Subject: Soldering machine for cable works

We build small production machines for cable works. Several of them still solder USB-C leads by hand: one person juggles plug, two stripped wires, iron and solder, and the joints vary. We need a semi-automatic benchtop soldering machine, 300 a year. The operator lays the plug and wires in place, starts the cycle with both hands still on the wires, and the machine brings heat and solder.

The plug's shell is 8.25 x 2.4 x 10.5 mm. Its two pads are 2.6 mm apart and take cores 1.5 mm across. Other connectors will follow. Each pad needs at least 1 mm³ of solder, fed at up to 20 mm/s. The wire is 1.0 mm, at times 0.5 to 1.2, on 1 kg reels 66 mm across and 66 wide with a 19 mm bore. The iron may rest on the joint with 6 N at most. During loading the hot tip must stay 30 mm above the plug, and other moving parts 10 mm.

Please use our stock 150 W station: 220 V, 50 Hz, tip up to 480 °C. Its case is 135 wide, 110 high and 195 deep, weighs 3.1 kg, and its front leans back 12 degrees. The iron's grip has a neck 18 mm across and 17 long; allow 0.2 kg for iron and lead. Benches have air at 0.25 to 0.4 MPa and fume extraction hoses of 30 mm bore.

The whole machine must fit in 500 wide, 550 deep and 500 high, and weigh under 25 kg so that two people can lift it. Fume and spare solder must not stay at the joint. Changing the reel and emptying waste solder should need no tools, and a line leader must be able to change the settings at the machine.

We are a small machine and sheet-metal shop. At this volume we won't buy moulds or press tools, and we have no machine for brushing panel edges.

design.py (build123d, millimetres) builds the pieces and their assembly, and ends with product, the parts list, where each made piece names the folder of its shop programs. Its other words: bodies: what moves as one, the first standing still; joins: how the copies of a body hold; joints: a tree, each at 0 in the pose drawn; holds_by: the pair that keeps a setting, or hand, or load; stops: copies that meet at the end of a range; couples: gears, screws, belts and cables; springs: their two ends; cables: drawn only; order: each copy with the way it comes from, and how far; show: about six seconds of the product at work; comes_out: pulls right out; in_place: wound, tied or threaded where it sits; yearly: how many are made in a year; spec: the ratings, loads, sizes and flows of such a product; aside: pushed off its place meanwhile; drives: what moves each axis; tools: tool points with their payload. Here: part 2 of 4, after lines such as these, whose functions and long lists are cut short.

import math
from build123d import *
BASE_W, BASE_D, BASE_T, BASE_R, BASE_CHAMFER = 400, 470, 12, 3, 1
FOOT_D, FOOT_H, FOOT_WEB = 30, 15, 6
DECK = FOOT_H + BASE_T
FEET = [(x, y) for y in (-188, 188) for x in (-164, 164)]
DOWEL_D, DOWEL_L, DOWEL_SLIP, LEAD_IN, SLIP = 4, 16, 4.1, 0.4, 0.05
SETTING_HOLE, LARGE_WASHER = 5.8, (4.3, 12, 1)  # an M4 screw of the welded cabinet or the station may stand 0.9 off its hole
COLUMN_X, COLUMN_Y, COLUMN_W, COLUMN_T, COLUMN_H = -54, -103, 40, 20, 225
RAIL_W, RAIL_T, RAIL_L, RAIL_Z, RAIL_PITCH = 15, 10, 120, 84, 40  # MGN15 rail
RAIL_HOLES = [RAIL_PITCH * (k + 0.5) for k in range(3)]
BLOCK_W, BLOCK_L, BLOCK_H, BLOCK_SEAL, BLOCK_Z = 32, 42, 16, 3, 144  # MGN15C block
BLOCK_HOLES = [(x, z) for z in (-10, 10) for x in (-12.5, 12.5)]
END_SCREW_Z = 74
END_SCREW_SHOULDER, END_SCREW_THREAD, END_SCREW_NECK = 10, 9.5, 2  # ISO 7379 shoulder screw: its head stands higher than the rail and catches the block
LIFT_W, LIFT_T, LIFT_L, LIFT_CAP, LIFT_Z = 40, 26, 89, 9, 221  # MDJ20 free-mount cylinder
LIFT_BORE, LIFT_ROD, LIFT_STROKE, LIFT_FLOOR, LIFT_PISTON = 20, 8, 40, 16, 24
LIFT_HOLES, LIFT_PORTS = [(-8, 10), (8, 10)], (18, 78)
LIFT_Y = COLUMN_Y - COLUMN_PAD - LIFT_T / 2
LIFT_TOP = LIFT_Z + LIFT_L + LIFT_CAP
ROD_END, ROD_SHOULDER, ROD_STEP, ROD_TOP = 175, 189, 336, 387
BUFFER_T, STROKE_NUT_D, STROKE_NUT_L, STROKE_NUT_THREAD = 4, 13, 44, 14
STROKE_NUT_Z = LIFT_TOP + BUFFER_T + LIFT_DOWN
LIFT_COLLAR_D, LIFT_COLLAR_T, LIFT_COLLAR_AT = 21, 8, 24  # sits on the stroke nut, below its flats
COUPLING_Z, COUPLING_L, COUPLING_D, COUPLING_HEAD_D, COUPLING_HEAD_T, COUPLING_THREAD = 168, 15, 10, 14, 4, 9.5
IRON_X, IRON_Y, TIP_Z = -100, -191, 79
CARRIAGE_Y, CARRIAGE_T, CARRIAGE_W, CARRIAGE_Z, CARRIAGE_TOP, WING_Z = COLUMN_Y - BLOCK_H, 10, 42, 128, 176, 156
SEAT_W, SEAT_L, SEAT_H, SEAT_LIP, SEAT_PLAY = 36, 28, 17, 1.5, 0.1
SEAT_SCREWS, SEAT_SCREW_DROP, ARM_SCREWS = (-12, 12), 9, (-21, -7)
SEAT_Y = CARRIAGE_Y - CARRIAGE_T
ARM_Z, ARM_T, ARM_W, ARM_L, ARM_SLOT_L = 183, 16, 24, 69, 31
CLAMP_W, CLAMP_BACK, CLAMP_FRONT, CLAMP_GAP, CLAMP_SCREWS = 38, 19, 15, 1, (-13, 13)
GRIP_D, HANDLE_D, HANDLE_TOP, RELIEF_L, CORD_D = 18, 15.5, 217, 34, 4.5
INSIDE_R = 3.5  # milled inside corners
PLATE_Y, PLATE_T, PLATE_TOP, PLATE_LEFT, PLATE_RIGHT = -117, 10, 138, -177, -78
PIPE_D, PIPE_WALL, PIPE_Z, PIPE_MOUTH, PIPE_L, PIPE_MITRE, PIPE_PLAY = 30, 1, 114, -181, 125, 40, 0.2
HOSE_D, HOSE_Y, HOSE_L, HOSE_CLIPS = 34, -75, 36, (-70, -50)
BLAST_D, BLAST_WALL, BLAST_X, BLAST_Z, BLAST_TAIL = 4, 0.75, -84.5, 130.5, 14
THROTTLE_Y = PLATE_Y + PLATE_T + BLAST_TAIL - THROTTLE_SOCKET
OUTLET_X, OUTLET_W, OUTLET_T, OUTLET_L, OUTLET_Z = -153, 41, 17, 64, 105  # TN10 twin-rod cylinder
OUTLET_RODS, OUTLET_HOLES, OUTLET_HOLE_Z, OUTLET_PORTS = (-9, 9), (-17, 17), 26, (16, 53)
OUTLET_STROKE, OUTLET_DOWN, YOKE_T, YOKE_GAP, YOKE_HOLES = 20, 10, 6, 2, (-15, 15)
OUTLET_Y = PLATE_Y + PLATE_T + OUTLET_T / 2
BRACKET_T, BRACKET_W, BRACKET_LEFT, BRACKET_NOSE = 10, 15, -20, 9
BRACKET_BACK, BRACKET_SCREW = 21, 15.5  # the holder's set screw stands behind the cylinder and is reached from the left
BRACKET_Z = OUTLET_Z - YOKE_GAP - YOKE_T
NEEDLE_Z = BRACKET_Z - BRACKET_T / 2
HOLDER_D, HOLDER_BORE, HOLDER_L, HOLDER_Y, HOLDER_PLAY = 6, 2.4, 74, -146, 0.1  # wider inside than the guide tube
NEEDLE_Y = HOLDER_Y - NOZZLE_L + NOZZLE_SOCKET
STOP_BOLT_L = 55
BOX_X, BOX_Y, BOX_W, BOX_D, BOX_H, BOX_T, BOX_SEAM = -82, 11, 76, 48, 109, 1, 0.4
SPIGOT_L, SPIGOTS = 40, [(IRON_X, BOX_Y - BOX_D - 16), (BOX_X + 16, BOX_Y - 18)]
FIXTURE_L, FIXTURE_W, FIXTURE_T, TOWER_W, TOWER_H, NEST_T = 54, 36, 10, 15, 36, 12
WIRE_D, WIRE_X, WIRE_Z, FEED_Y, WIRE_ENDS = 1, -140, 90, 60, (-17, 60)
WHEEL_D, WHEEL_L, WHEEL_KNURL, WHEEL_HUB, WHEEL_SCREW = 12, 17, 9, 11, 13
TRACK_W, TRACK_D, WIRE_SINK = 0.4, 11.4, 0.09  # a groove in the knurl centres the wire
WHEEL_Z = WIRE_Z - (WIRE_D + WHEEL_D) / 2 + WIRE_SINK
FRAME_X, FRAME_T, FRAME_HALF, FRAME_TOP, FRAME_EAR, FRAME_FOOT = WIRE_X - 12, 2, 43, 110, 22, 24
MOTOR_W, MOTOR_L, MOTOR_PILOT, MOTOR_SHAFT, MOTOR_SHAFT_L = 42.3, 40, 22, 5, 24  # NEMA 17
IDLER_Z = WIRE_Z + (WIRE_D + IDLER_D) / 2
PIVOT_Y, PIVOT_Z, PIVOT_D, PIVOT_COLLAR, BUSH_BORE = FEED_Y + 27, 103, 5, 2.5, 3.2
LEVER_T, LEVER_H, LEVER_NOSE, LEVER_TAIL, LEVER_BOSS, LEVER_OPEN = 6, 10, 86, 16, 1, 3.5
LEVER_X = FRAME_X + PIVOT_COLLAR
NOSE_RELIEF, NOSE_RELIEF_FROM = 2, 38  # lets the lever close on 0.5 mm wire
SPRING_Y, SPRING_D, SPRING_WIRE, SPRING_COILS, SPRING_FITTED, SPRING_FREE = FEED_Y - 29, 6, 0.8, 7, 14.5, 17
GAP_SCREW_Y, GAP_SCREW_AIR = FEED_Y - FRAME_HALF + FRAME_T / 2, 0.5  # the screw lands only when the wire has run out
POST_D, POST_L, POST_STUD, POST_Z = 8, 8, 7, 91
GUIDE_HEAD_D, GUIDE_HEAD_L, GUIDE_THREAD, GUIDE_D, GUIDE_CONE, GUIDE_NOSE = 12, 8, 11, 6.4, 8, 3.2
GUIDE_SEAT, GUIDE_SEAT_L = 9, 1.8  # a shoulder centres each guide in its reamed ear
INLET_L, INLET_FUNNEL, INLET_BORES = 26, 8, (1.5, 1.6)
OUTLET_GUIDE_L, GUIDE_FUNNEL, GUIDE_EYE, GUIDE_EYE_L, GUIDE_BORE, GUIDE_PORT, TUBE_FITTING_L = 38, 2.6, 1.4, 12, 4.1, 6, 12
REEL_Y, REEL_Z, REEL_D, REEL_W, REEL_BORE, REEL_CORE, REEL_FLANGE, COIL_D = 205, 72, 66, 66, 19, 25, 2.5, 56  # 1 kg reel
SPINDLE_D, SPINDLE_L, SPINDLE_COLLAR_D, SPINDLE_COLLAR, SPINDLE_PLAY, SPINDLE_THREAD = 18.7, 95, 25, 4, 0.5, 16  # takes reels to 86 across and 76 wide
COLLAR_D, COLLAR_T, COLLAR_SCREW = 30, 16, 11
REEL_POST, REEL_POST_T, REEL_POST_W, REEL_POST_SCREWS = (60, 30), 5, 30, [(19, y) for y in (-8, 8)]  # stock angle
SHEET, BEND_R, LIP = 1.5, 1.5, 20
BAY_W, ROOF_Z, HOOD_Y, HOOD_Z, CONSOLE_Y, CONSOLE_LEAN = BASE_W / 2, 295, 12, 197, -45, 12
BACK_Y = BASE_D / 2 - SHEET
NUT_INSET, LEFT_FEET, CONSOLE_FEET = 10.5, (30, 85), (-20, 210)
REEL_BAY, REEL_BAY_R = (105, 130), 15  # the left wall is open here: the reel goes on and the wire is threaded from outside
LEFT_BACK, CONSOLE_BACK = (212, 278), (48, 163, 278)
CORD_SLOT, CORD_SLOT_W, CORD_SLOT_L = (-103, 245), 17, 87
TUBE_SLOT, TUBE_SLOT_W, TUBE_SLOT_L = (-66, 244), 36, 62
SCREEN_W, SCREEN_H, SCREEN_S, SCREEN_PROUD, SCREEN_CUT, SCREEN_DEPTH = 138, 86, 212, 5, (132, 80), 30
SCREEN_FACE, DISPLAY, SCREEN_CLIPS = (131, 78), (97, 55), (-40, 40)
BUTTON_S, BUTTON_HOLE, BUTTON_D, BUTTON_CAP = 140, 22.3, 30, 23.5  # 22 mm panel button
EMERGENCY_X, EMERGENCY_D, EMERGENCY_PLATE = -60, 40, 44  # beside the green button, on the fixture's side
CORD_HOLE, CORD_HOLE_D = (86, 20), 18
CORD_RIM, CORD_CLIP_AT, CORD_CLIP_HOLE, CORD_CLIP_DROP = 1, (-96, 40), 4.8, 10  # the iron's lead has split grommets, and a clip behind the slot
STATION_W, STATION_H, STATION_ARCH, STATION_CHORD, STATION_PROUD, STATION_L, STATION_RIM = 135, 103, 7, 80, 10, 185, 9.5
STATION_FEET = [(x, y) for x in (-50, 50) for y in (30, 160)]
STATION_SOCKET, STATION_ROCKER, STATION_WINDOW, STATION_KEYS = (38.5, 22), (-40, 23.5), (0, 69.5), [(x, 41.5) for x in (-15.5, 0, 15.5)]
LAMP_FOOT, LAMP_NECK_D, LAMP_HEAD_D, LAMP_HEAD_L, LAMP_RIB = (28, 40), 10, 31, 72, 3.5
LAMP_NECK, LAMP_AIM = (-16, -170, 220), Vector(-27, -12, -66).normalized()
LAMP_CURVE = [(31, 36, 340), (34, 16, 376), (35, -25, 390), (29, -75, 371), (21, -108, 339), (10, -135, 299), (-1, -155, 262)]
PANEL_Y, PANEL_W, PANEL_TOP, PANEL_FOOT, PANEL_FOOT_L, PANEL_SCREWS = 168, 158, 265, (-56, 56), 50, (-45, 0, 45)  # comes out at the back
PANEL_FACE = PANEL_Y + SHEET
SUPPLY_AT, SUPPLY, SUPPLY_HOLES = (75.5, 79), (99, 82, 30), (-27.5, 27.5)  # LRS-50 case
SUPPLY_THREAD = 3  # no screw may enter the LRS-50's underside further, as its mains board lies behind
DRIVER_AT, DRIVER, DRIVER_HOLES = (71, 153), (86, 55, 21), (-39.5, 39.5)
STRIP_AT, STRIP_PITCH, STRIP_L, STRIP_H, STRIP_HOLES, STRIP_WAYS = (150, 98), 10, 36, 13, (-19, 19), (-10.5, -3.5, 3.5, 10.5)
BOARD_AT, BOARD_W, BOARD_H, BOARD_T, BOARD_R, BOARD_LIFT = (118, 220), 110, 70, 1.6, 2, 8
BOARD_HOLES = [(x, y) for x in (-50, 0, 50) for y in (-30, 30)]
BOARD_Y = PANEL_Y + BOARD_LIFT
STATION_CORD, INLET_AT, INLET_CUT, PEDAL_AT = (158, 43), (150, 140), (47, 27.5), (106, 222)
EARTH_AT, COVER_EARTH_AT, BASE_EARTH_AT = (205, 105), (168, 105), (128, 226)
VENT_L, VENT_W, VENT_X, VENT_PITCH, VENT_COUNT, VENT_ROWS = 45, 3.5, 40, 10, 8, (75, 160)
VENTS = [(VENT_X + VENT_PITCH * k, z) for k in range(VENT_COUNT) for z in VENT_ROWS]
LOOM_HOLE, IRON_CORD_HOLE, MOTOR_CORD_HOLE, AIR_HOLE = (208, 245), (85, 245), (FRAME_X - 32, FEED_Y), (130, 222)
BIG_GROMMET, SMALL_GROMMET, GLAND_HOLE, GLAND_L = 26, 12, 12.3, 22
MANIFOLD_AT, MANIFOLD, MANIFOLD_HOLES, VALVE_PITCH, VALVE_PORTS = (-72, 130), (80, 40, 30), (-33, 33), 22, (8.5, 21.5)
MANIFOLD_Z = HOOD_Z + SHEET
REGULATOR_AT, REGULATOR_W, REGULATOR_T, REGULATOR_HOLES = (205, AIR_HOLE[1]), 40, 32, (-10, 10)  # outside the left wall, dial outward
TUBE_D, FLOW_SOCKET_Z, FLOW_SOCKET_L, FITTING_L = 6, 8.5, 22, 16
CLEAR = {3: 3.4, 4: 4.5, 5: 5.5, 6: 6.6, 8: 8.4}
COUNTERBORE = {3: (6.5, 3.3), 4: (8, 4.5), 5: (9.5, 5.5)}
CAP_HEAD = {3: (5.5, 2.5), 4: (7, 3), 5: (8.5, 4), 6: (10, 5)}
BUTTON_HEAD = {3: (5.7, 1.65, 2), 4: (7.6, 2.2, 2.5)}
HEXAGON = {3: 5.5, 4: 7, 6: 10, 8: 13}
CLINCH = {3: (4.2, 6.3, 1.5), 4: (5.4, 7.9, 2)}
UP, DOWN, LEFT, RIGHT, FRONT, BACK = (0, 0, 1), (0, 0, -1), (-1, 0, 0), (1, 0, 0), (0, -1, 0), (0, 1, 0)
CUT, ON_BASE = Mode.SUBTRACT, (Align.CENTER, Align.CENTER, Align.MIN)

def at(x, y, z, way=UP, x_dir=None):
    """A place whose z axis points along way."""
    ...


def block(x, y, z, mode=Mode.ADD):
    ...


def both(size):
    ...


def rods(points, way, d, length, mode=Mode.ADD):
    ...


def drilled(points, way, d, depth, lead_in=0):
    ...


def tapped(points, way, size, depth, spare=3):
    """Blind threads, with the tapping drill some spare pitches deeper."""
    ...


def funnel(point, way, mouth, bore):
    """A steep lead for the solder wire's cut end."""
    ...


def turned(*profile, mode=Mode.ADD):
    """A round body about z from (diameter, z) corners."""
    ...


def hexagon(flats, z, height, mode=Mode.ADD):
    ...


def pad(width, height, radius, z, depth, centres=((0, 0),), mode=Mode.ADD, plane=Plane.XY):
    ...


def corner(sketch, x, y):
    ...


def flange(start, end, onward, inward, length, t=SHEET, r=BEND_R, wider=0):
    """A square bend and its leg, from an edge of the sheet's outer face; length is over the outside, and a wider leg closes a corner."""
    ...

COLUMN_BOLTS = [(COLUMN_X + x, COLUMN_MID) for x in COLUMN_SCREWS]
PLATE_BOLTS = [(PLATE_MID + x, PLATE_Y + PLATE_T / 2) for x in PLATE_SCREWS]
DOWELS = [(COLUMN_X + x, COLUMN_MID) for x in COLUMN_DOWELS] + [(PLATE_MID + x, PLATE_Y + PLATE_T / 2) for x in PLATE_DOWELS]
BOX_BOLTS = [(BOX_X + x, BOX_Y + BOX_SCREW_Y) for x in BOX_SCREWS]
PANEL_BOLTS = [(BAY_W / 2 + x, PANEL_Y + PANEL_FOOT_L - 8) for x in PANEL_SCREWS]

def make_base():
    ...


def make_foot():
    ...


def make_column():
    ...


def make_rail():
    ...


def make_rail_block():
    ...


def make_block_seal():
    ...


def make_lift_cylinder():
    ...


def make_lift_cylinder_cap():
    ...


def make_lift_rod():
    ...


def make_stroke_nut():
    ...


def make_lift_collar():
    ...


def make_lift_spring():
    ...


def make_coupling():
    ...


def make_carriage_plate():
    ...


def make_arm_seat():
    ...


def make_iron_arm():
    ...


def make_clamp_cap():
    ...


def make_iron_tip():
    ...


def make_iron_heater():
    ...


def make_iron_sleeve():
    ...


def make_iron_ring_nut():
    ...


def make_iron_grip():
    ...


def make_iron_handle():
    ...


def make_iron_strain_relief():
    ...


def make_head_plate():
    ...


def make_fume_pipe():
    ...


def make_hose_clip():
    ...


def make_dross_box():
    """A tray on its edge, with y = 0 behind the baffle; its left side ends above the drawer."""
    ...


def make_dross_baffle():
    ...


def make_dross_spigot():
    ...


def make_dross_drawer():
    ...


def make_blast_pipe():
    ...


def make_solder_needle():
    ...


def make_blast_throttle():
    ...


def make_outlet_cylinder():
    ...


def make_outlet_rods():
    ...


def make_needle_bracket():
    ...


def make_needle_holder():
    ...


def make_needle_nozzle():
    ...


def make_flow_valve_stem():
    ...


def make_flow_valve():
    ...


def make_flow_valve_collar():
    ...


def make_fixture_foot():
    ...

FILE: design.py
def make_feed_motor_rotor():
    with BuildPart() as rotor:
        rods([(0, 0, MOTOR_SHAFT_L)], DOWN, MOTOR_SHAFT - 0.02, MOTOR_SHAFT_L + MOTOR_L - 4)
        rods([(0, 0, -8.1)], DOWN, 25.7, MOTOR_L - 16.2)
        block(both(MOTOR_SHAFT), (2, MOTOR_SHAFT), (MOTOR_SHAFT_L - 15, MOTOR_SHAFT_L), CUT)
    return rotor.part


def make_feed_wheel():
    with BuildPart() as wheel:
        turned((0, 0), (WHEEL_D - 1, 0), (WHEEL_D, 0.5), (WHEEL_D, WHEEL_KNURL - 0.5), (WHEEL_HUB, WHEEL_KNURL), (WHEEL_HUB, WHEEL_L), (0, WHEEL_L))
        turned(*[(d, WHEEL_KNURL / 2 + side * TRACK_W / 2) for d, side in ((TRACK_D, -1), (WHEEL_D + 1, -1), (WHEEL_D + 1, 1), (TRACK_D, 1))], mode=CUT)
        drilled([(0, 0, 0)], UP, MOTOR_SHAFT, WHEEL_L, LEAD_IN)
        drilled([(0, 0, WHEEL_SCREW)], BACK, 3, WHEEL_D)
    return wheel.part


def make_pinch_lever():
    idler = (FEED_Y - PIVOT_Y, IDLER_Z - PIVOT_Z)
    with BuildPart() as lever:
        with BuildSketch(Plane.YZ) as outline:
            with Locations(((LEVER_TAIL - LEVER_NOSE) / 2, 0)):
                RectangleRounded(LEVER_TAIL + LEVER_NOSE, LEVER_H, 0.5)
            with Locations(idler):
                Circle(LEVER_H / 2)
            fillet([corner(outline, idler[0] + y, -LEVER_H / 2) for y in both(LEVER_H)], INSIDE_R)
            with Locations((-NOSE_RELIEF_FROM, NOSE_RELIEF - LEVER_H / 2)):
                RectangleRounded(LEVER_NOSE, LEVER_H, INSIDE_R, align=(Align.MAX, Align.MAX), mode=CUT)
        extrude(amount=LEVER_T)
        rods([(LEVER_T, *idler)], RIGHT, 6.6, LEVER_BOSS)
        drilled([(0, *idler)], RIGHT, 4, LEVER_T + LEVER_BOSS)
        drilled([(0, 0, 0)], RIGHT, PIVOT_D, LEVER_T, LEAD_IN)
        drilled([(LEVER_T / 2, SPRING_Y - PIVOT_Y, LEVER_H / 2)], DOWN, 4.2, LEVER_H)
        drilled([(LEVER_T / 2, GAP_SCREW_Y - PIVOT_Y, LEVER_H / 2)], DOWN, 3, LEVER_H)
    return lever.part


def make_pivot_bush():
    d, end = PIVOT_D - SLIP, PIVOT_COLLAR + LEVER_T + 0.2
    with BuildPart() as bush:
        turned((0, 0), (POST_D, 0), (POST_D, PIVOT_COLLAR - 0.1), (d, PIVOT_COLLAR - 0.1), (d, end - 0.3), (d - 0.6, end), (0, end))
        drilled([(0, 0, 0)], UP, BUSH_BORE, end)
    return bush.part


def make_spring_post():
    with BuildPart() as post:
        turned((0, -POST_STUD), (3, -POST_STUD), (4, 0.5 - POST_STUD), (4, -1.5), (3, -1.5), (3, 0), (POST_D, 0), (POST_D, POST_L), (0, POST_L))
        drilled([(0, -POST_D, PIVOT_COLLAR + LEVER_T / 2)], BACK, 3, 2 * POST_D)
    return post.part


def make_pinch_spring():
    with BuildPart() as spring:
        rods([(0, 0, 0)], UP, SPRING_D, SPRING_FITTED)  # the room that the coils fill
        drilled([(0, 0, 0)], UP, SPRING_D - 2 * SPRING_WIRE, SPRING_FITTED)
    return spring.part


def wire_guide(length):
    seat = GUIDE_SEAT - SLIP
    turned((0, -GUIDE_HEAD_L), (GUIDE_HEAD_D - 1, -GUIDE_HEAD_L), (GUIDE_HEAD_D, 0.5 - GUIDE_HEAD_L), (GUIDE_HEAD_D, 0), (seat, 0), (seat, GUIDE_SEAT_L - 0.2), (seat - 0.4, GUIDE_SEAT_L),
           (GUIDE_D, GUIDE_SEAT_L), (GUIDE_D, GUIDE_SEAT_L + 2), (8, GUIDE_SEAT_L + 2), (8, GUIDE_THREAD - 0.8), (GUIDE_D, GUIDE_THREAD),
           (GUIDE_D, length - GUIDE_CONE), (GUIDE_NOSE, length), (0, length))


def make_inlet_guide():
    """The wire runs from its head to its nose, and the bore widens on the way."""
    with BuildPart() as guide:
        wire_guide(INLET_L)
        funnel((0, 0, -GUIDE_HEAD_L), UP, INLET_FUNNEL, INLET_BORES[0])
        drilled([(0, 0, -GUIDE_HEAD_L)], UP, INLET_BORES[0], GUIDE_HEAD_L + INLET_L)
        drilled([(0, 0, INLET_L)], DOWN, INLET_BORES[1], (GUIDE_HEAD_L + INLET_L) / 2)
    return guide.part


def make_outlet_guide():
    """The wire enters at its nose; the guide tube passes the fitting in its head and butts behind the eye."""
    with BuildPart() as guide:
        wire_guide(OUTLET_GUIDE_L)
        funnel((0, 0, OUTLET_GUIDE_L), DOWN, GUIDE_FUNNEL, GUIDE_EYE)
        drilled([(0, 0, OUTLET_GUIDE_L)], DOWN, GUIDE_EYE, GUIDE_EYE_L)
        drilled([(0, 0, -GUIDE_HEAD_L)], UP, GUIDE_BORE, GUIDE_HEAD_L + OUTLET_GUIDE_L - GUIDE_EYE_L)
        tapped([(0, 0, -GUIDE_HEAD_L)], UP, 6, GUIDE_PORT)
    return guide.part


def make_tube_fitting():
    with BuildPart() as fitting:
        turned((0, -4.5), (5.2, -4.5), (6, -4), (6, 0), (9.5, 0), (9.5, 9), (6, 9), (6, 10.5), (9, 10.5), (9, TUBE_FITTING_L), (0, TUBE_FITTING_L))
        hexagon(HEXAGON[6], 0, 5)
        drilled([(0, 0, TUBE_FITTING_L)], DOWN, GUIDE_BORE, TUBE_FITTING_L + 4.5)
    return fitting.part


def make_solder_wire():
    with BuildPart() as wire:
        rods([(0, WIRE_ENDS[0], 0)], BACK, WIRE_D, WIRE_ENDS[1] - WIRE_ENDS[0])
    return wire.part


def make_reel_post():
    height, foot = REEL_POST
    with BuildPart() as post:
        block((0, REEL_POST_T), both(REEL_POST_W), (0, height))
        block((0, foot), both(REEL_POST_W), (0, REEL_POST_T))
        drilled([(0, 0, REEL_Z - DECK)], RIGHT, CLEAR[6], REEL_POST_T)
        drilled([(*p, 0) for p in REEL_POST_SCREWS], UP, CLEAR[4], REEL_POST_T)
    return post.part


def make_reel_spindle():
    with BuildPart() as spindle:
        turned((0, 0), (SPINDLE_COLLAR_D, 0), (SPINDLE_COLLAR_D, SPINDLE_COLLAR), (SPINDLE_D, SPINDLE_COLLAR), (SPINDLE_D, SPINDLE_L - 1), (SPINDLE_D - 2, SPINDLE_L), (0, SPINDLE_L))
        tapped([(0, 0, 0)], UP, 6, SPINDLE_THREAD)
    return spindle.part


def make_reel_collar():
    with BuildPart() as collar:
        rods([(0, 0, 0)], UP, COLLAR_D, COLLAR_T)
        chamfer(collar.edges().filter_by(GeomType.CIRCLE), 0.5)
        drilled([(0, 0, 0)], UP, REEL_BORE, COLLAR_T)
        drilled([(0, 0, COLLAR_SCREW)], BACK, 4, COLLAR_D)
    return collar.part


def make_solder_reel():
    half, inner = REEL_W / 2, REEL_W / 2 - REEL_FLANGE
    with BuildPart() as reel:
        turned((REEL_BORE, -half), (REEL_D, -half), (REEL_D, -inner), (REEL_CORE, -inner), (REEL_CORE, inner), (REEL_D, inner), (REEL_D, half), (REEL_BORE, half))
    return reel.part


def make_solder_coil():
    inner = REEL_W / 2 - REEL_FLANGE
    with BuildPart() as coil:
        turned((REEL_CORE, -inner), (COIL_D, -inner), (COIL_D, inner), (REEL_CORE, inner))
    return coil.part


# ======== Cabinet: y as in the machine, z = 0 on the base

FOLD, CABINET_H, FACE_L = SHEET + BEND_R, ROOF_Z - DECK, (ROOF_Z - DECK) / math.cos(math.radians(CONSOLE_LEAN))
LEAN = math.tan(math.radians(CONSOLE_LEAN))
FACE = Plane((0, CONSOLE_Y, 0), x_dir=RIGHT, z_dir=(0, -1, LEAN))
CONSOLE = Location((BAY_W / 2, 0, DECK)) * Location(FACE)


def wall(inward, front, lean, back_from, feet, back_nuts, bay=None):
    """A side wall with its outer face at x = 0, a foot lip and a back lip, both pierced for clinch nuts; bay is the corner of an opening at the back."""
    top, back, side = CABINET_H - SHEET, BACK_Y - FOLD, inward[0]
    toe, brow, heel = front + FOLD * lean, front + top * lean, bay[0] if bay else back
    with BuildSketch(Plane.YZ) as outline:
        Polygon((toe, FOLD), (back, FOLD), (back, top), (brow, top), align=None)
        fillet(corner(outline, brow, top), BEND_R)
        if bay:
            with Locations((heel, bay[1] - DECK)):
                RectangleRounded(BASE_D, CABINET_H, REEL_BAY_R, align=(Align.MIN, Align.MAX), mode=CUT)
            fillet(corner(outline, back, bay[1] - DECK), REEL_BAY_R)
    extrude(outline.sketch, SHEET, dir=inward)
    flange((0, toe, FOLD), (0, heel - 2, FOLD), DOWN, inward, LIP)
    flange((0, back, back_from), (0, back, top), BACK, inward, LIP)
    drilled([(side * NUT_INSET, y, 0) for y in feet], UP, CLINCH[4][0], SHEET)
    drilled([(side * NUT_INSET, BACK_Y, z - DECK) for z in back_nuts], FRONT, CLINCH[4][0], SHEET)


WALL_TOE = CONSOLE_Y + SHEET / math.cos(math.radians(CONSOLE_LEAN))


def make_left_wall():
    with BuildPart() as part:
        wall(RIGHT, HOOD_Y + SHEET, 0, HOOD_Z - DECK, LEFT_FEET, LEFT_BACK, REEL_BAY)
        drilled([(0, AIR_HOLE[0], AIR_HOLE[1] - DECK)], RIGHT, SMALL_GROMMET, SHEET)
        drilled([(0, REGULATOR_AT[0] + y, REGULATOR_AT[1] - DECK) for y in REGULATOR_HOLES], RIGHT, CLEAR[4], SHEET)
    return part.part


def make_partition():
    with BuildPart() as part:
        wall(RIGHT, WALL_TOE, LEAN, FOLD + 2, CONSOLE_FEET, CONSOLE_BACK)
        drilled([(0, y, z - DECK) for y, z in (LOOM_HOLE, IRON_CORD_HOLE)], RIGHT, BIG_GROMMET, SHEET)
    return part.part


def make_right_wall():
    with BuildPart() as part:
        wall(LEFT, WALL_TOE, LEAN, FOLD + 2, CONSOLE_FEET, CONSOLE_BACK)
        drilled([(0, EARTH_AT[0], EARTH_AT[1] - DECK)], LEFT, 4, SHEET)
    return part.part


def roof_and_front(toe, lean):
    """One sheet that runs from its toe up the front and over the roof; x = 0 is its middle."""
    inset, drop = SHEET * math.hypot(1, lean), SHEET * lean / math.hypot(1, lean)
    brow = toe[0] + (CABINET_H - toe[1]) * lean
    inner = (brow + inset - SHEET * lean, CABINET_H - SHEET)
    with BuildSketch(Plane.YZ) as section:
        Polygon(toe, (toe[0] + inset - drop * lean, toe[1] - drop), inner, (BASE_D / 2, CABINET_H - SHEET), (BASE_D / 2, CABINET_H), (brow, CABINET_H), align=None)
        fillet(corner(section, brow, CABINET_H), FOLD)
        fillet(corner(section, *inner), BEND_R)
    extrude(section.sketch, BAY_W / 2, both=True)


def make_hood():
    with BuildPart() as hood:
        roof_and_front((HOOD_Y, HOOD_Z - DECK), 0)
        with BuildSketch(Plane.XZ.offset(-HOOD_Y)):
            for (x, z), width, length in ((CORD_SLOT, CORD_SLOT_W, CORD_SLOT_L), (TUBE_SLOT, TUBE_SLOT_W, TUBE_SLOT_L)):
                with Locations((x + BAY_W / 2, z - DECK)):
                    SlotOverall(length, width, rotation=90)
        extrude(amount=-SHEET, mode=CUT)
        drilled([(CORD_CLIP_AT[0] + BAY_W / 2, CORD_CLIP_AT[1], CABINET_H)], DOWN, CORD_CLIP_HOLE, SHEET)
    return hood.part


def station_outline(plane, width, low, high, radius):
    """A rounded panel with an arch on its top edge."""
    with BuildSketch(plane) as outline:
        with Locations((0, (low + high) / 2)):
            RectangleRounded(width, high - low, radius)
        with BuildLine():
            ThreePointArc((-STATION_CHORD / 2, high), (0, high + STATION_ARCH), (STATION_CHORD / 2, high))
            Line((STATION_CHORD / 2, high), (-STATION_CHORD / 2, high))
        make_face()
    return outline.sketch


def make_console():
    with BuildPart() as console:
        roof_and_front((CONSOLE_Y + 0.5 * LEAN, 0.5), LEAN)
        with BuildSketch(FACE):
            with Locations((0, SCREEN_S)):
                RectangleRounded(*SCREEN_CUT, 1)
            with Locations((0, BUTTON_S), (EMERGENCY_X, BUTTON_S)):
                Circle(BUTTON_HOLE / 2)
            with Locations(CORD_HOLE):
                Circle(CORD_HOLE_D / 2)
        extrude(amount=-SHEET, mode=CUT)
        extrude(station_outline(FACE, STATION_W + 1.5, -10, STATION_H * FACE_L / CABINET_H + 1.3, 5), -SHEET, mode=CUT)
        drilled([(LAMP_FOOT[0] - BAY_W / 2, LAMP_FOOT[1], CABINET_H)], DOWN, CLEAR[8], SHEET)
    return console.part


def make_hood_floor():
    left, right, y = SHEET - BAY_W + FOLD, -FOLD, (HOOD_Y + SHEET, BACK_Y - FOLD - 1)
    with BuildPart() as floor:
        block((left, right), y, (0, SHEET))
        for x, onward in ((left, LEFT), (right, RIGHT)):
            flange((x, y[0], 0), (x, y[1], 0), onward, UP, 15)
        drilled([(*MOTOR_CORD_HOLE, 0)], UP, SMALL_GROMMET, SHEET)
        drilled([(MANIFOLD_AT[0] + x, MANIFOLD_AT[1], 0) for x in MANIFOLD_HOLES], UP, CLEAR[4], SHEET)
    return floor.part


BACK_SCREWS = [(NUT_INSET - BAY_W, z) for z in LEFT_BACK] + [(x, z) for x in (NUT_INSET, BAY_W - NUT_INSET) for z in CONSOLE_BACK]


def make_back_cover():
    top, step = ROOF_Z - SHEET - 0.5, HOOD_Z
    with BuildPart() as cover:
        with BuildSketch(Plane.XZ) as outline:
            with Locations((0, -DECK)):
                Polygon((0, DECK + 1), (BAY_W, DECK + 1), (BAY_W, top), (-BAY_W, top), (-BAY_W, step), (0, step), align=None)
            fillet(outline.vertices(), 2)
            with Locations((0, -DECK)):
                with Locations(*BACK_SCREWS):
                    Circle(2.6, mode=CUT)
                with Locations(*VENTS):
                    SlotOverall(VENT_L, VENT_W, rotation=90, mode=CUT)
                with Locations(INLET_AT):
                    RectangleRounded(*INLET_CUT, 1, mode=CUT)
                with Locations(PEDAL_AT):
                    Circle(6.1, mode=CUT)
                with Locations(COVER_EARTH_AT):
                    Circle(2, mode=CUT)
        extrude(amount=-SHEET)
    return cover.part


def on_panel(centre, offsets):
    return [(centre[0] + x, centre[1]) for x in offsets]


BOARD_POSTS = [(BOARD_AT[0] - x, BOARD_AT[1] + y) for x, y in BOARD_HOLES]
PANEL_NUTS = on_panel(DRIVER_AT, DRIVER_HOLES) + on_panel(STRIP_AT, STRIP_HOLES)


def make_electrical_panel():
    with BuildPart() as panel:
        with BuildSketch(Plane.XZ) as outline:
            with Locations((0, FOLD)):
                Rectangle(PANEL_W - 2 * FOLD, PANEL_TOP - DECK - FOLD, align=(Align.CENTER, Align.MIN))
            with Locations((-BAY_W / 2, -DECK)):
                for points, d in ((BOARD_POSTS + PANEL_NUTS, CLINCH[3][0]), (on_panel(SUPPLY_AT, SUPPLY_HOLES), CLEAR[3]), ([STATION_CORD], GLAND_HOLE)):
                    with Locations(*points):
                        Circle(d / 2, mode=CUT)
        extrude(amount=-SHEET)
        flange(*[(x, 0, FOLD) for x in PANEL_FOOT], DOWN, BACK, PANEL_FOOT_L)
        for x, onward in zip(both(PANEL_W - 2 * FOLD), (LEFT, RIGHT)):
            flange((x, 0, FOLD + 5), (x, 0, PANEL_TOP - DECK), onward, BACK, 12)
        drilled([(x - BAY_W / 2, y - PANEL_Y, 0) for x, y in PANEL_BOLTS], UP, CLEAR[4], SHEET)
    return panel.part


def make_grommet(hole, rim=2):
    outside, bore = hole + 2 * rim, hole - 2 * rim
    with BuildPart() as grommet:
        turned((bore, -1.5), (outside, -1.5), (outside, 0), (hole, 0), (hole, SHEET), (outside, SHEET), (outside, SHEET + 1.5), (bore, SHEET + 1.5))
    return grommet.part


def make_slot_grommet(width, length, rim=2):
    with BuildPart() as grommet:
        for grow, z, depth, mode in ((rim, -1.5, 1.5, Mode.ADD), (0, 0, SHEET, Mode.ADD), (rim, SHEET, 1.5, Mode.ADD), (-rim, -1.5, SHEET + 3, CUT)):
            with BuildSketch(Plane.XY.offset(z)):
                SlotOverall(length + 2 * grow, width + 2 * grow, rotation=90)
            extrude(amount=depth, mode=mode)
    return grommet.part


def make_cord_clip():
    stem = CORD_CLIP_HOLE - 0.1
    with BuildPart() as clip:
        turned((0, -1.5), (12, -1.5), (12, 0), (stem, 0), (stem, SHEET), (stem + 1.1, SHEET), (3, SHEET + 2.5), (0, SHEET + 2.5))
        block(both(8), both(6), (-CORD_CLIP_DROP - 4, -1.5))
        drilled([(0, -3, -CORD_CLIP_DROP)], BACK, CORD_D, 6)
    return clip.part


def make_cable_gland():
    with BuildPart() as gland:
        turned((6, -8), (12, -8), (12, 5.5), (16.8, 5.5), (16.8, 16), (12, GLAND_L), (6, GLAND_L))
        hexagon(15, 0, 3.5)
        drilled([(0, 0, 0)], UP, 6, 3.5)
    return gland.part


# ======== Units in the console, with z = 0 on the sheet's outer face

def make_touch_screen():
    with BuildPart() as screen:
        pad(SCREEN_W, SCREEN_H, 3, 0, SCREEN_PROUD)
        fillet(screen.faces().sort_by(Axis.Z)[-1].edges(), 1.5)
        pad(SCREEN_CUT[0] - 1, SCREEN_CUT[1] - 1, 2, 0, -SCREEN_DEPTH)
        pad(*SCREEN_FACE, 1, SCREEN_PROUD, -1.5, mode=CUT)
        block((30, 60), (-6, 6), (-SCREEN_DEPTH - 8, -SCREEN_DEPTH))
        for x in SCREEN_CLIPS:
            for y in both(SCREEN_CUT[1] - 1):
                block((x - 4, x + 4), (y - 4, y + 4), (-SHEET - 14, -SHEET - 10), CUT)
    return screen.part


def make_screen_face():
    with BuildPart() as face:
        pad(SCREEN_FACE[0], SCREEN_FACE[1] - 17, 0.5, SCREEN_PROUD - 1.5, 1.2)
        pad(*DISPLAY, 0.5, SCREEN_PROUD, -1.5, mode=CUT)
        drilled([(59, y, SCREEN_PROUD) for y in (-12, 0, 12)], DOWN, 2.5, 1)
    return face.part


def make_screen_glass():
    with BuildPart() as glass:
        pad(*DISPLAY, 0.5, SCREEN_PROUD - 1.5, 0.7)
    return glass.part


def make_screen_trim():
    with BuildPart() as trim:
        pad(SCREEN_FACE[0], 8.5, 1, SCREEN_PROUD - 1.5, 1.5)
    return trim.part


def make_screen_clip():
    with BuildPart() as clip:
        block(both(10), (0, 9), (-SHEET - 15, -SHEET - 9))
        block(both(7.9), (-3.9, 0), (-SHEET - 14, -SHEET - 10.1))
        drilled([(0, 4.5, -SHEET - 9)], DOWN, 4, 6)
    return clip.part


def make_button():
    with BuildPart() as button:
        turned((0, -22), (22, -22), (22, 0), (BUTTON_D, 0), (BUTTON_D, 6), (BUTTON_D - 3, 10), (BUTTON_CAP + 0.5, 10), (BUTTON_CAP + 0.5, 5), (0, 5))
        block(both(15), both(15), (-48, -22))
    return button.part


def make_button_cap():
    with BuildPart() as cap:
        rods([(0, 0, 5)], UP, BUTTON_CAP, 5.5)
        fillet(cap.faces().sort_by(Axis.Z)[-1].edges(), 1)
    return cap.part


def make_emergency_stop():
    with BuildPart() as button:
        turned((0, -22), (22, -22), (22, 0), (EMERGENCY_PLATE, 0), (EMERGENCY_PLATE, 2), (24, 2), (24, 12), (0, 12))
        block(both(15), both(15), (-48, -22))
    return button.part


def make_emergency_stop_cap():
    with BuildPart() as cap:
        turned((0, 12), (28, 12), (EMERGENCY_D, 17), (EMERGENCY_D, 22), (EMERGENCY_D - 8, 26), (0, 26))
    return cap.part


def make_ring(bore, outside, height):
    with BuildPart() as ring:
        rods([(0, 0, 0)], UP, outside, height)
        drilled([(0, 0, 0)], UP, bore, height)
    return ring.part


PANEL_DEPTH = STATION_PROUD - 3
STATION_PANEL = (STATION_W - 2 * STATION_RIM, 6, STATION_H - STATION_RIM, 2)


def make_station():
    with BuildPart() as case:
        extrude(station_outline(Plane.XZ.offset(-CONSOLE_Y - STATION_L), STATION_W, 0, STATION_H, 5), STATION_L + 20, dir=FRONT)
        split(bisect_by=FACE.offset(STATION_PROUD), keep=Keep.BOTTOM)
        chamfer(case.faces().sort_by(Axis((0, 0, 0), FACE.z_dir))[-1].edges(), 1.5)
        extrude(station_outline(FACE.offset(PANEL_DEPTH - 1), *STATION_PANEL), 5, dir=FACE.z_dir, mode=CUT)
        screws = [FACE.from_local_coords((x, s, STATION_PROUD)) for x in both(STATION_W - 12) for s in (4, STATION_H - 6)]
        drilled(screws, -FACE.z_dir, 4.5, 3)
        heads = [screw - FACE.z_dir for screw in screws]
        rods(heads, -FACE.z_dir, 3.8, 2)
        with Locations(*[at(*head, FACE.z_dir) for head in heads]):
            for size in ((2.4, 0.6), (0.6, 2.4)):
                Box(*size, 2, mode=CUT)
        drilled([(x, CONSOLE_Y + y, 0) for x, y in STATION_FEET], UP, 4, 10)
        for side in both(STATION_W):
            for k in range(8):
                block((side - 1.5, side + 1.5), (40 + 9 * k, 44 + 9 * k), (25, 80), CUT)
    return case.part


def make_station_panel():
    with BuildPart() as panel:
        extrude(station_outline(Plane.XY.offset(PANEL_DEPTH - 1), *STATION_PANEL), 1, dir=UP)
        pad(22, 11, 0.5, PANEL_DEPTH, -1, [STATION_WINDOW], CUT)
        drilled([(37, 53, PANEL_DEPTH)], DOWN, 3.5, 1)
    return panel.part


def make_station_display():
    with BuildPart() as display:
        pad(22, 11, 0.5, -1, 0.8)
    return display.part


def make_station_key():
    with BuildPart() as key:
        pad(14, 9, 4.4, 0, 2.5)
        fillet(key.faces().sort_by(Axis.Z)[-1].edges(), 0.8)
    return key.part


def make_rocker_frame():
    with BuildPart() as frame:
        pad(21.5, 15, 1, 0, 2)
        pad(15.5, 10, 0.5, 2, -1, mode=CUT)
    return frame.part


def make_rocker():
    with BuildPart() as rocker:
        with BuildSketch(Plane.XZ):
            Polygon((-7.5, 1), (7.5, 1), (7.5, 2.5), (0, 3), (-7.5, 5.5), align=None)
        extrude(amount=4.7, both=True)
    return rocker.part


def make_iron_plug():
    # the station's socket and the iron's plug as one piece
    with BuildPart() as plug:
        turned((0, 0), (19, 0), (19, 2), (14, 2), (14, 5), (16, 5), (16, 13), (14, 14), (13, 24), (0, 24))
        with PolarLocations(8.1, 24):
            rods([(0, 0, 6)], UP, 1, 6, CUT)
    return plug.part


def make_iron_plug_boot():
    with BuildPart() as boot:
        turned((0, 24), (12, 24), (11, 32), (7.5, 44), (0, 44))
    return boot.part


# ======== Lamp

def make_lamp_gooseneck():
    foot, neck = Vector(*LAMP_FOOT, ROOF_Z), Vector(LAMP_NECK)
    path = Edge.make_spline([Vector(p) - foot for p in (foot + Vector(0, 0, 12), *LAMP_CURVE, neck - LAMP_AIM * 16)], tangents=[Vector(UP), LAMP_AIM])
    turns, sections = round(path.length / LAMP_RIB), []
    for share, d in [((k + f) / turns, LAMP_NECK_D - step) for k in range(turns) for f, step in ((0, 0), (0.8, 1.4))] + [(1, LAMP_NECK_D)]:
        way = path % share
        sections.append(Wire.make_circle(d / 2, Plane(path @ share, x_dir=Vector(RIGHT) - way * way.X, z_dir=way)))
    with BuildPart() as gooseneck:
        add(Solid.make_loft(sections, ruled=True))
    return gooseneck.part


def make_lamp_foot():
    with BuildPart() as foot:
        turned((0, -12), (8, -12), (8, 0), (13, 0), (13, 3), (11, 4), (11, 12), (0, 12))
    return foot.part


def make_lamp_head():
    r, waist = LAMP_HEAD_D / 2, 40
    with BuildPart() as head:
        with BuildSketch(Plane.XZ):
            with BuildLine():
                Polyline((6.5, 0), (5.5, 0), (5.5, -16), (0, -16), (0, LAMP_HEAD_L - 6), (r - 2.5, LAMP_HEAD_L - 6), (r - 2.5, LAMP_HEAD_L), (r - 0.5, LAMP_HEAD_L),
                         (r, LAMP_HEAD_L - 1), (r, 65), (r - 0.8, 64), (r, 63), (r, waist + 3), (r - 0.8, waist + 2), (r, waist + 1), (r, waist))
                Spline((r, waist), (r - 1.5, 19), (6.5, 0), tangents=((0, -1), (-0.6, -1)))
            make_face()
        revolve(axis=Axis.Z)
        drilled([(0, -r + 3.5, 27)], FRONT, 18, 6)
    return head.part


def make_lamp_switch_bezel():
    with BuildPart() as bezel:
        turned((0, 0), (18, 0), (18, 4), (17, 4.8), (13.5, 4.8), (13.5, 3), (0, 3))
    return bezel.part


def make_lamp_switch():
    with BuildPart() as switch:
        rods([(0, 0, 3)], UP, 13.2, 3)
        fillet(switch.faces().sort_by(Axis.Z)[-1].edges(), 1.5)
    return switch.part


def make_lamp_lens():
    with BuildPart() as lens:
        rods([(0, 0, LAMP_HEAD_L - 6)], UP, LAMP_HEAD_D - 5, 4)
    return lens.part


# ======== Electrics and air, with z = 0 on the sheet that carries them

def make_control_board():
    with BuildPart() as board:
        pad(BOARD_W, BOARD_H, BOARD_R, 0, BOARD_T)
        drilled([(*p, 0) for p in BOARD_HOLES], UP, 3.2, BOARD_T)
    return board.part


def make_power_supply():
    length, width, height = SUPPLY
    with BuildPart() as supply:
        block(both(length), both(width), (0, height))
        block((-length / 2, 12 - length / 2), both(width), (18, height), CUT)
        for k in range(8):
            block((8 * k - 28, 8 * k - 25), both(width - 20), (height - 1, height), CUT)
        drilled([(x, 0, 0) for x in SUPPLY_HOLES], UP, 3, SUPPLY_THREAD)
    return supply.part


def make_stepper_driver():
    length, width, height = DRIVER
    with BuildPart() as driver:
        block(both(length), both(width), (0, 3))
        block(both(length - 15), both(width), (0, height))
        for x in (-17, 21):
            block((x - 13, x + 13), (7, 17), (height, height + 4))
        drilled([(x, 0, 0) for x in DRIVER_HOLES], UP, CLEAR[3], 3)
    return driver.part


def make_terminal_strip():
    """Each pole has a clamp at either end and four in its face, one for each conductor."""
    poles = (-STRIP_PITCH, 0, STRIP_PITCH)
    with BuildPart() as strip:
        block(both(46), both(12), (0, 3))
        block(both(3 * STRIP_PITCH), both(STRIP_L), (0, STRIP_H))
        for x in both(STRIP_PITCH):
            block((x - 1, x + 1), both(STRIP_L), (8, STRIP_H), CUT)
        drilled([(x, y, STRIP_H) for x in poles for y in STRIP_WAYS], DOWN, 3, 2)
        for side in (-1, 1):
            drilled([(x, side * STRIP_L / 2, 6) for x in poles], (0, -side, 0), 3, 2)
        drilled([(x, 0, 0) for x in STRIP_HOLES], UP, CLEAR[3], 3)
    return strip.part


def make_mains_inlet():
    with BuildPart() as inlet:
        pad(INLET_CUT[0] + 3, INLET_CUT[1] + 3, 2, 0, 2)
        pad(INLET_CUT[0] - 0.3, INLET_CUT[1] - 0.3, 1, 0, -22)
        pad(16.5, 24.5, 3, 2, -17, [(12, 0)], CUT)
        pad(10, 19, 1, 2, 3, [(-16, 0)])
        for y in both(INLET_CUT[1] - 0.3):
            block(both(12), (y - 0.6, y + 0.6), (-SHEET - 3, -SHEET))
        for x in (-STRIP_PITCH, 0, STRIP_PITCH):
            block((x - 2.4, x + 2.4), both(3), (-30, -22))
    return inlet.part


def make_pedal_socket():
    with BuildPart() as socket:
        turned((0, -14), (12, -14), (12, 0), (15, 0), (15, 2), (12, 2), (12, 7), (9, 7), (9, -4), (0, -4))
    return socket.part


def make_earth_lug():
    with BuildPart() as lug:
        rods([(0, 0, 0)], UP, 8, 0.8)
        block(both(4), (-9, 0), (0, 0.8))
        block(both(4), (-16, -8), (0, 4))
        drilled([(0, 0, 0)], UP, 4.3, 0.8)
    return lug.part


def make_valve_manifold():
    length, width, height = MANIFOLD
    with BuildPart() as manifold:
        block(both(length), both(width), (0, height))
        ports = [(k * VALVE_PITCH, -width / 2, z) for k in (-1, 0, 1) for z in VALVE_PORTS if k or z == VALVE_PORTS[1]]
        rods(ports, FRONT, 11, FITTING_L)
        rods([(-length / 2, 0, VALVE_PORTS[1])], LEFT, 11, FITTING_L)
        rods([(length / 2, y, height / 2) for y in both(22)], RIGHT, 10, 18)
        drilled([(x, 0, 0) for x in MANIFOLD_HOLES], UP, 4, 10)
    return manifold.part


def make_solenoid_valve():
    with BuildPart() as valve:
        block(both(18), (-33, 25), (0, 27))
        rods([(0, y, 27) for y in (-14, 8)], UP, 5.5, 2)
    return valve.part


def make_valve_coil():
    with BuildPart() as coil:
        pad(20, 32, 2, 1, 30, [(0, 41)])
    return coil.part

def make_filter_regulator():
    half, deep = REGULATOR_W / 2, REGULATOR_T / 2
    with BuildPart() as unit:
        pad(REGULATOR_T, REGULATOR_W, 4, -16, 32)
        turned((0, 16), (26, 16), (26, 24), (20, 24), (22, 28), (21, 52), (0, 52))
        turned((0, -16), (28, -16), (28, -56), (20, -66), (8, -66), (8, -76), (0, -76))
        rods([(0, -half, 0)], FRONT, 12, FITTING_L)
        rods([(0, half, 0)], BACK, 14, FITTING_L)
        drilled([(0, half + FITTING_L, 0)], FRONT, 8, 14)
        rods([(-deep, 0, 0)], LEFT, 12, 3)
        rods([(-deep - 3, 0, 0)], LEFT, 30, 10)
        drilled([(deep, y, 0) for y in REGULATOR_HOLES], LEFT, 4, 9)
    return unit.part


# ======== Fasteners

def make_cap_screw(d, length):
    head, key = CAP_HEAD[d]
    with BuildPart() as screw:
        turned((0, -length), (d * 0.76, -length), (d, d * 0.12 - length), (d, 0), (head, 0), (head, d * 0.9), (head * 0.9, d), (0, d))
        hexagon(key, d * 0.45, d, CUT)
    return screw.part


def make_button_screw(d, length):
    head, height, key = BUTTON_HEAD[d]
    with BuildPart() as screw:
        turned((0, -length), (d * 0.76, -length), (d, d * 0.12 - length), (d, 0), (head, 0), (head, height * 0.15), (head * 0.8, height * 0.65), (head * 0.45, height), (0, height))
        hexagon(key, height * 0.4, height, CUT)
    return screw.part


def make_set_screw(d, length):
    with BuildPart() as screw:
        turned((0, -length), (d * 0.76, -length), (d, d * 0.12 - length), (d, 0), (0, 0))
        hexagon(d / 2, -d / 2, d, CUT)
    return screw.part


def make_thumb_screw():
    with BuildPart() as screw:
        turned((0, -10), (3, -10), (4, -9.5), (4, 0), (15, 0), (16, 0.5), (16, 3), (15, 3.5), (0, 3.5))
        with PolarLocations(8.1, 24):
            rods([(0, 0, 0)], UP, 1, 3.5, CUT)
    return screw.part


def make_rail_end_screw():
    head, tip, neck = END_SCREW_SHOULDER, -END_SCREW_THREAD, -END_SCREW_NECK
    with BuildPart() as screw:
        turned((0, tip), (3.8, tip), (5, tip + 0.6), (5, neck), (3.9, neck), (3.9, 0), (6, 0), (6, head), (10, head), (10, head + 4), (9, head + 4.5), (0, head + 4.5))
        hexagon(3, head + 2, 2.5, CUT)
    return screw.part


def make_stop_bolt():
    with BuildPart() as bolt:
        rods([(0, 0, 0)], DOWN, 8, STOP_BOLT_L)
        hexagon(HEXAGON[8], 0, 5.3)
    return bolt.part


def make_nut(d, height, flats=None):
    with BuildPart() as nut:
        hexagon(flats or HEXAGON[d], 0, height)
        drilled([(0, 0, 0)], UP, d, height)
    return nut.part


def make_clinch_nut(d):
    shank, body, height = CLINCH[d]
    with BuildPart() as nut:
        turned((d, -0.9), (shank, -0.9), (shank, 0), (body, 0), (body, height), (d, height))
    return nut.part


def make_pin(d, length):
    with BuildPart() as pin:
        rods([(0, 0, 0)], UP, d, length)
        chamfer(pin.edges().filter_by(GeomType.CIRCLE), 0.4)
    return pin.part


def make_earth_stud():
    with BuildPart() as stud:
        rods([(0, 0, 0)], UP, 4, 10)
    return stud.part


# ======== Places

def tilted(angle):
    """From straight up toward the back."""
    return 0, math.sin(math.radians(angle)), math.cos(math.radians(angle))


IRON = Location((IRON_X, IRON_Y, TIP_Z))
LAMP = Location(Plane(LAMP_NECK, x_dir=Vector(BACK).cross(LAMP_AIM), z_dir=LAMP_AIM))
LAMP_SWITCH = LAMP * at(0, 3.5 - LAMP_HEAD_D / 2, 27, FRONT)
SCREEN, BUTTON, STATION_FRONT = CONSOLE * Pos(0, SCREEN_S), CONSOLE * Pos(0, BUTTON_S), CONSOLE * Pos(0, 0, PANEL_DEPTH)
EMERGENCY = BUTTON * Pos(EMERGENCY_X, 0)
CLIPS = [SCREEN * Rot(0, 0, a) * Pos(x, (SCREEN_CUT[1] - 1) / 2) for a in (0, 180) for x in SCREEN_CLIPS]
FLOW_VALVES = [at(COLUMN_X + LIFT_W / 2, LIFT_Y, LIFT_Z + z, RIGHT, tilted(a)) for z, a in zip(LIFT_PORTS, (50, 130))] + \
              [at(OUTLET_X - OUTLET_W / 2, OUTLET_Y, OUTLET_Z + z, LEFT, tilted(a)) for z, a in zip(OUTLET_PORTS, (25, 0))]
MOTOR = at(FRAME_X - FRAME_T, FEED_Y, WHEEL_Z, RIGHT)
WHEEL_X = WIRE_X - WHEEL_KNURL / 2
LEVER_MID, LEVER_TOP = LEVER_X + LEVER_T / 2, PIVOT_Z + LEVER_H / 2
VALVES = [Location((MANIFOLD_AT[0] + k * VALVE_PITCH, MANIFOLD_AT[1], MANIFOLD_Z + MANIFOLD[2])) for k in (1, 0, -1)]
BOARD = at(BOARD_AT[0], BOARD_Y, BOARD_AT[1], BACK, LEFT)
EARTHS = [at(BAY_W, *EARTH_AT, LEFT, FRONT), at(COVER_EARTH_AT[0], BASE_D / 2, COVER_EARTH_AT[1], FRONT)]
EARTH_PADS = [place * Pos(0, 0, SHEET) for place in EARTHS] + [at(*BASE_EARTH_AT, DECK, UP, BACK)]
LUGS = [place * Pos(0, 0, 0.5) for place in EARTH_PADS]
NEST = Location((IRON_X, IRON_Y, DECK + TOWER_H))


def panel_place(point, y=PANEL_FACE):
    return at(point[0], y, point[1], BACK, LEFT)


if __name__ == "__main__":
    foot, dowel, block_seal = make_foot(), make_pin(DOWEL_D, DOWEL_L), make_block_seal()
    m3x10, m3x12, m3x16, m3x20, m3x35 = (make_cap_screw(3, n) for n in (10, 12, 16, 20, 35))
    m4x12, m4x16, m4x20, m4x30 = (make_cap_screw(4, n) for n in (12, 16, 20, 30))
    m5x20, m5x30 = (make_cap_screw(5, n) for n in (20, 30))
    m6x18, m6x25 = make_cap_screw(6, 18), make_cap_screw(6, 25)
    button_m3x4, button_m3x6, button_m4x8, set_m3x4 = make_button_screw(3, 4), make_button_screw(3, 6), make_button_screw(4, 8), make_set_screw(3, 4)
    washer_m3, washer_m5, nut_m4, thin_m8 = make_ring(3.2, 7, 0.5), make_ring(5.3, 10, 1), make_nut(4, 3.2), make_nut(8, 4)
    clinch_m3, clinch_m4, standoff, small_grommet = make_clinch_nut(3), make_clinch_nut(4), make_ring(3, 4.2, BOARD_LIFT), make_grommet(SMALL_GROMMET)
    flow_valve, flow_stem, flow_collar = make_flow_valve(), make_flow_valve_stem(), make_flow_valve_collar()
    trim, clip, key, valve, coil = make_screen_trim(), make_screen_clip(), make_station_key(), make_solenoid_valve(), make_valve_coil()
    m3x8, nut_m8, big_grommet = make_cap_screw(3, 8), make_nut(8, 6.8), make_grommet(BIG_GROMMET)
    earth_stud, earth_lug, toothed_m4 = make_earth_stud(), make_earth_lug(), make_ring(4.3, 8, 0.5)
    hose_clip, spigot, large_washer = make_hose_clip(), make_dross_spigot(), make_ring(*LARGE_WASHER)
    assembly = Compound(children=[
        Location((0, 0, DECK)) * make_base(),  # Base-1
        *[Location((*p, FOOT_H)) * foot for p in FEET],  # Foot
        *[at(*p, FOOT_H - FOOT_WEB, DOWN) * m6x18 for p in FEET],  # Foot screw
        *[Location((*p, DECK - DOWEL_L / 2)) * dowel for p in DOWELS],  # Dowel
        Location((COLUMN_X, COLUMN_Y, DECK)) * make_column(),  # Column-1
        *[at(*p, FOOT_H, DOWN) * m6x25 for p in COLUMN_BOLTS],  # Column screw
        Location((COLUMN_X, COLUMN_Y, RAIL_Z)) * make_rail(),  # Rail-1
        *[at(COLUMN_X, COLUMN_Y - RAIL_T + 4.5, RAIL_Z + z, FRONT) * m3x12 for z in RAIL_HOLES],  # Rail screw
        at(COLUMN_X, COLUMN_Y, END_SCREW_Z, FRONT) * make_rail_end_screw(),  # Rail end screw-1
        Location((COLUMN_X, COLUMN_Y, BLOCK_Z)) * make_rail_block(),  # Rail block-1
        *[Location((COLUMN_X, COLUMN_Y, BLOCK_Z + z)) * block_seal for z in (-BLOCK_L / 2, BLOCK_L / 2 - BLOCK_SEAL)],  # Block seal
        Location((COLUMN_X, CARRIAGE_Y, BLOCK_Z)) * make_carriage_plate(),  # Carriage plate-1
        *[at(COLUMN_X + x, SEAT_Y + COUNTERBORE[3][1], BLOCK_Z + z, FRONT) * m3x10 for x, z in BLOCK_HOLES],  # Carriage screw
        Location((COLUMN_X, LIFT_Y, LIFT_Z)) * make_lift_cylinder(),  # Lift cylinder-1
        Location((COLUMN_X, LIFT_Y, LIFT_Z + LIFT_L)) * make_lift_cylinder_cap(),  # Lift cylinder cap-1
        Location((COLUMN_X, LIFT_Y, ROD_END)) * make_lift_rod(),  # Lift rod-1
        *[at(COLUMN_X + x, LIFT_Y - LIFT_T / 2 + 8, LIFT_Z + z, FRONT) * m5x30 for x, z in LIFT_HOLES],  # Lift cylinder screw
        Location((COLUMN_X, LIFT_Y, LIFT_TOP)) * make_ring(LIFT_ROD + 0.4, STROKE_NUT_D, BUFFER_T),  # Stop washer-1
        Location((COLUMN_X, LIFT_Y, STROKE_NUT_Z)) * make_stroke_nut(),  # Stroke nut-1
        Location((COLUMN_X, LIFT_Y, STROKE_NUT_Z + LIFT_COLLAR_AT)) * make_lift_collar(),  # Lift collar-1
        at(COLUMN_X, LIFT_Y - STROKE_NUT_D / 2 - 4, STROKE_NUT_Z + LIFT_COLLAR_AT + LIFT_COLLAR_T / 2, FRONT) * set_m3x4,  # Lift collar screw, thread lock-1
        Location((COLUMN_X, LIFT_Y, LIFT_TOP)) * make_lift_spring(),  # Lift spring-1
        *[Location((COLUMN_X, LIFT_Y, z)) * make_nut(6, 5.2) for z in (STROKE_NUT_Z + STROKE_NUT_L, COUPLING_Z + COUPLING_L)],  # Rod lock nut
        Location((COLUMN_X, LIFT_Y, COUPLING_Z)) * make_coupling(),  # Coupling-1
        *[place * flow_stem for place in FLOW_VALVES],  # Flow valve stem
        *[place * flow_valve for place in FLOW_VALVES],  # Flow valve
        *[place * flow_collar for place in FLOW_VALVES],  # Flow valve collar
        Location((IRON_X, SEAT_Y, ARM_Z)) * make_arm_seat(),  # Arm seat-1
        *[at(IRON_X + x, SEAT_Y - SEAT_L + COUNTERBORE[4][1], ARM_Z - SEAT_SCREW_DROP, FRONT) * m4x30 for x in SEAT_SCREWS],  # Seat screw
        Location((IRON_X, IRON_Y, ARM_Z)) * make_iron_arm(),  # Iron arm-1
        *[Location((IRON_X, SEAT_Y + y, ARM_Z + ARM_T)) * washer_m5 for y in ARM_SCREWS],  # Arm washer
        *[Location((IRON_X, SEAT_Y + y, ARM_Z + ARM_T + 1)) * m5x30 for y in ARM_SCREWS],  # Arm screw
        Location((IRON_X, IRON_Y, ARM_Z)) * make_clamp_cap(),  # Clamp cap-1
        *[at(IRON_X + x, IRON_Y - CLAMP_FRONT + COUNTERBORE[5][1], ARM_Z + ARM_T / 2, FRONT) * m5x20 for x in CLAMP_SCREWS],  # Clamp screw
        IRON * make_iron_tip(),  # Iron tip-1
        IRON * make_iron_heater(),  # Iron heater-1
        IRON * make_iron_sleeve(),  # Iron sleeve-1
        IRON * make_iron_ring_nut(),  # Iron ring nut-1
        IRON * make_iron_grip(),  # Iron grip-1
        IRON * make_iron_handle(),  # Iron handle-1
        IRON * make_iron_strain_relief(),  # Iron strain relief-1
        Location((IRON_X, PLATE_Y, DECK)) * make_head_plate(),  # Head plate-1
        *[at(*p, FOOT_H, DOWN) * m5x20 for p in PLATE_BOLTS],  # Post screw
        Location((IRON_X, PIPE_MOUTH, PIPE_Z)) * make_fume_pipe(),  # Fume pipe-1
        Location((IRON_X, PLATE_Y + PLATE_T / 2, PIPE_Z + PIPE_D / 2 + 8)) * make_set_screw(4, 8),  # Fume pipe set screw-1
        at(IRON_X, HOSE_Y, PIPE_Z, BACK, LEFT) * make_ring(PIPE_D, HOSE_D, HOSE_L),  # Fume hose-1
        *[at(IRON_X, y, PIPE_Z, BACK, LEFT) * hose_clip for y in HOSE_CLIPS],  # Hose clip
        Location((BOX_X, BOX_Y, DECK)) * make_dross_box(),  # Dross box-1
        Location((BOX_X, BOX_Y, DECK)) * make_dross_baffle(),  # Dross baffle-1
        *[Location((*p, PIPE_Z)) * spigot for p in SPIGOTS],  # Dross spigot
        *[Location((*p, DECK + BOX_T)) * m4x12 for p in BOX_BOLTS],  # Box screw
        at(BOX_X + BOX_W / 2 - BOX_T, BOX_Y - BOX_D / 2, DECK, UP, FRONT) * make_dross_drawer(),  # Dross drawer-1
        Location((BLAST_X, PLATE_Y + PLATE_T + BLAST_TAIL, BLAST_Z)) * make_blast_pipe(),  # Blast pipe-1
        Location((BLAST_X, PLATE_Y + PLATE_T / 2, BLAST_Z + BLAST_D / 2 + 4)) * set_m3x4,  # Set screw-1
        at(BLAST_X, THROTTLE_Y, BLAST_Z, BACK) * make_blast_throttle(),  # Blast throttle-1
        Location((OUTLET_X, OUTLET_Y, OUTLET_Z)) * make_outlet_cylinder(),  # Outlet cylinder-1
        Location((OUTLET_X, OUTLET_Y, OUTLET_Z)) * make_outlet_rods(),  # Outlet rods-1
        *[at(OUTLET_X + x, OUTLET_Y + OUTLET_T / 2 - COUNTERBORE[3][1], OUTLET_Z + OUTLET_HOLE_Z, BACK) * m3x20 for x in OUTLET_HOLES],  # Outlet cylinder screw
        Location((OUTLET_X, OUTLET_Y, BRACKET_Z)) * make_needle_bracket(),  # Needle bracket-1
        *[at(OUTLET_X + x, OUTLET_Y, BRACKET_Z - BRACKET_T + COUNTERBORE[3][1], DOWN) * m3x12 for x in YOKE_HOLES],  # Bracket screw
        at(IRON_X, HOLDER_Y, NEEDLE_Z, BACK) * make_needle_holder(),  # Needle holder-1
        at(IRON_X - HOLDER_D / 2 - 4, OUTLET_Y + BRACKET_SCREW, NEEDLE_Z, LEFT) * set_m3x4,  # Set screw-2
        at(IRON_X, HOLDER_Y, NEEDLE_Z, FRONT) * make_needle_nozzle(),  # Needle nozzle-1
        Location((IRON_X, NEEDLE_Y, NEEDLE_Z)) * make_solder_needle(),  # Solder needle-1
        Location((OUTLET_X, OUTLET_Y, BRACKET_Z - BRACKET_T - OUTLET_DOWN - 5.3)) * make_stop_bolt(),  # Stop bolt-1
        Location((OUTLET_X, OUTLET_Y, DECK)) * thin_m8,  # Stop lock nut-1
        Location((IRON_X, IRON_Y, DECK)) * make_fixture_foot(),  # Fixture foot-1
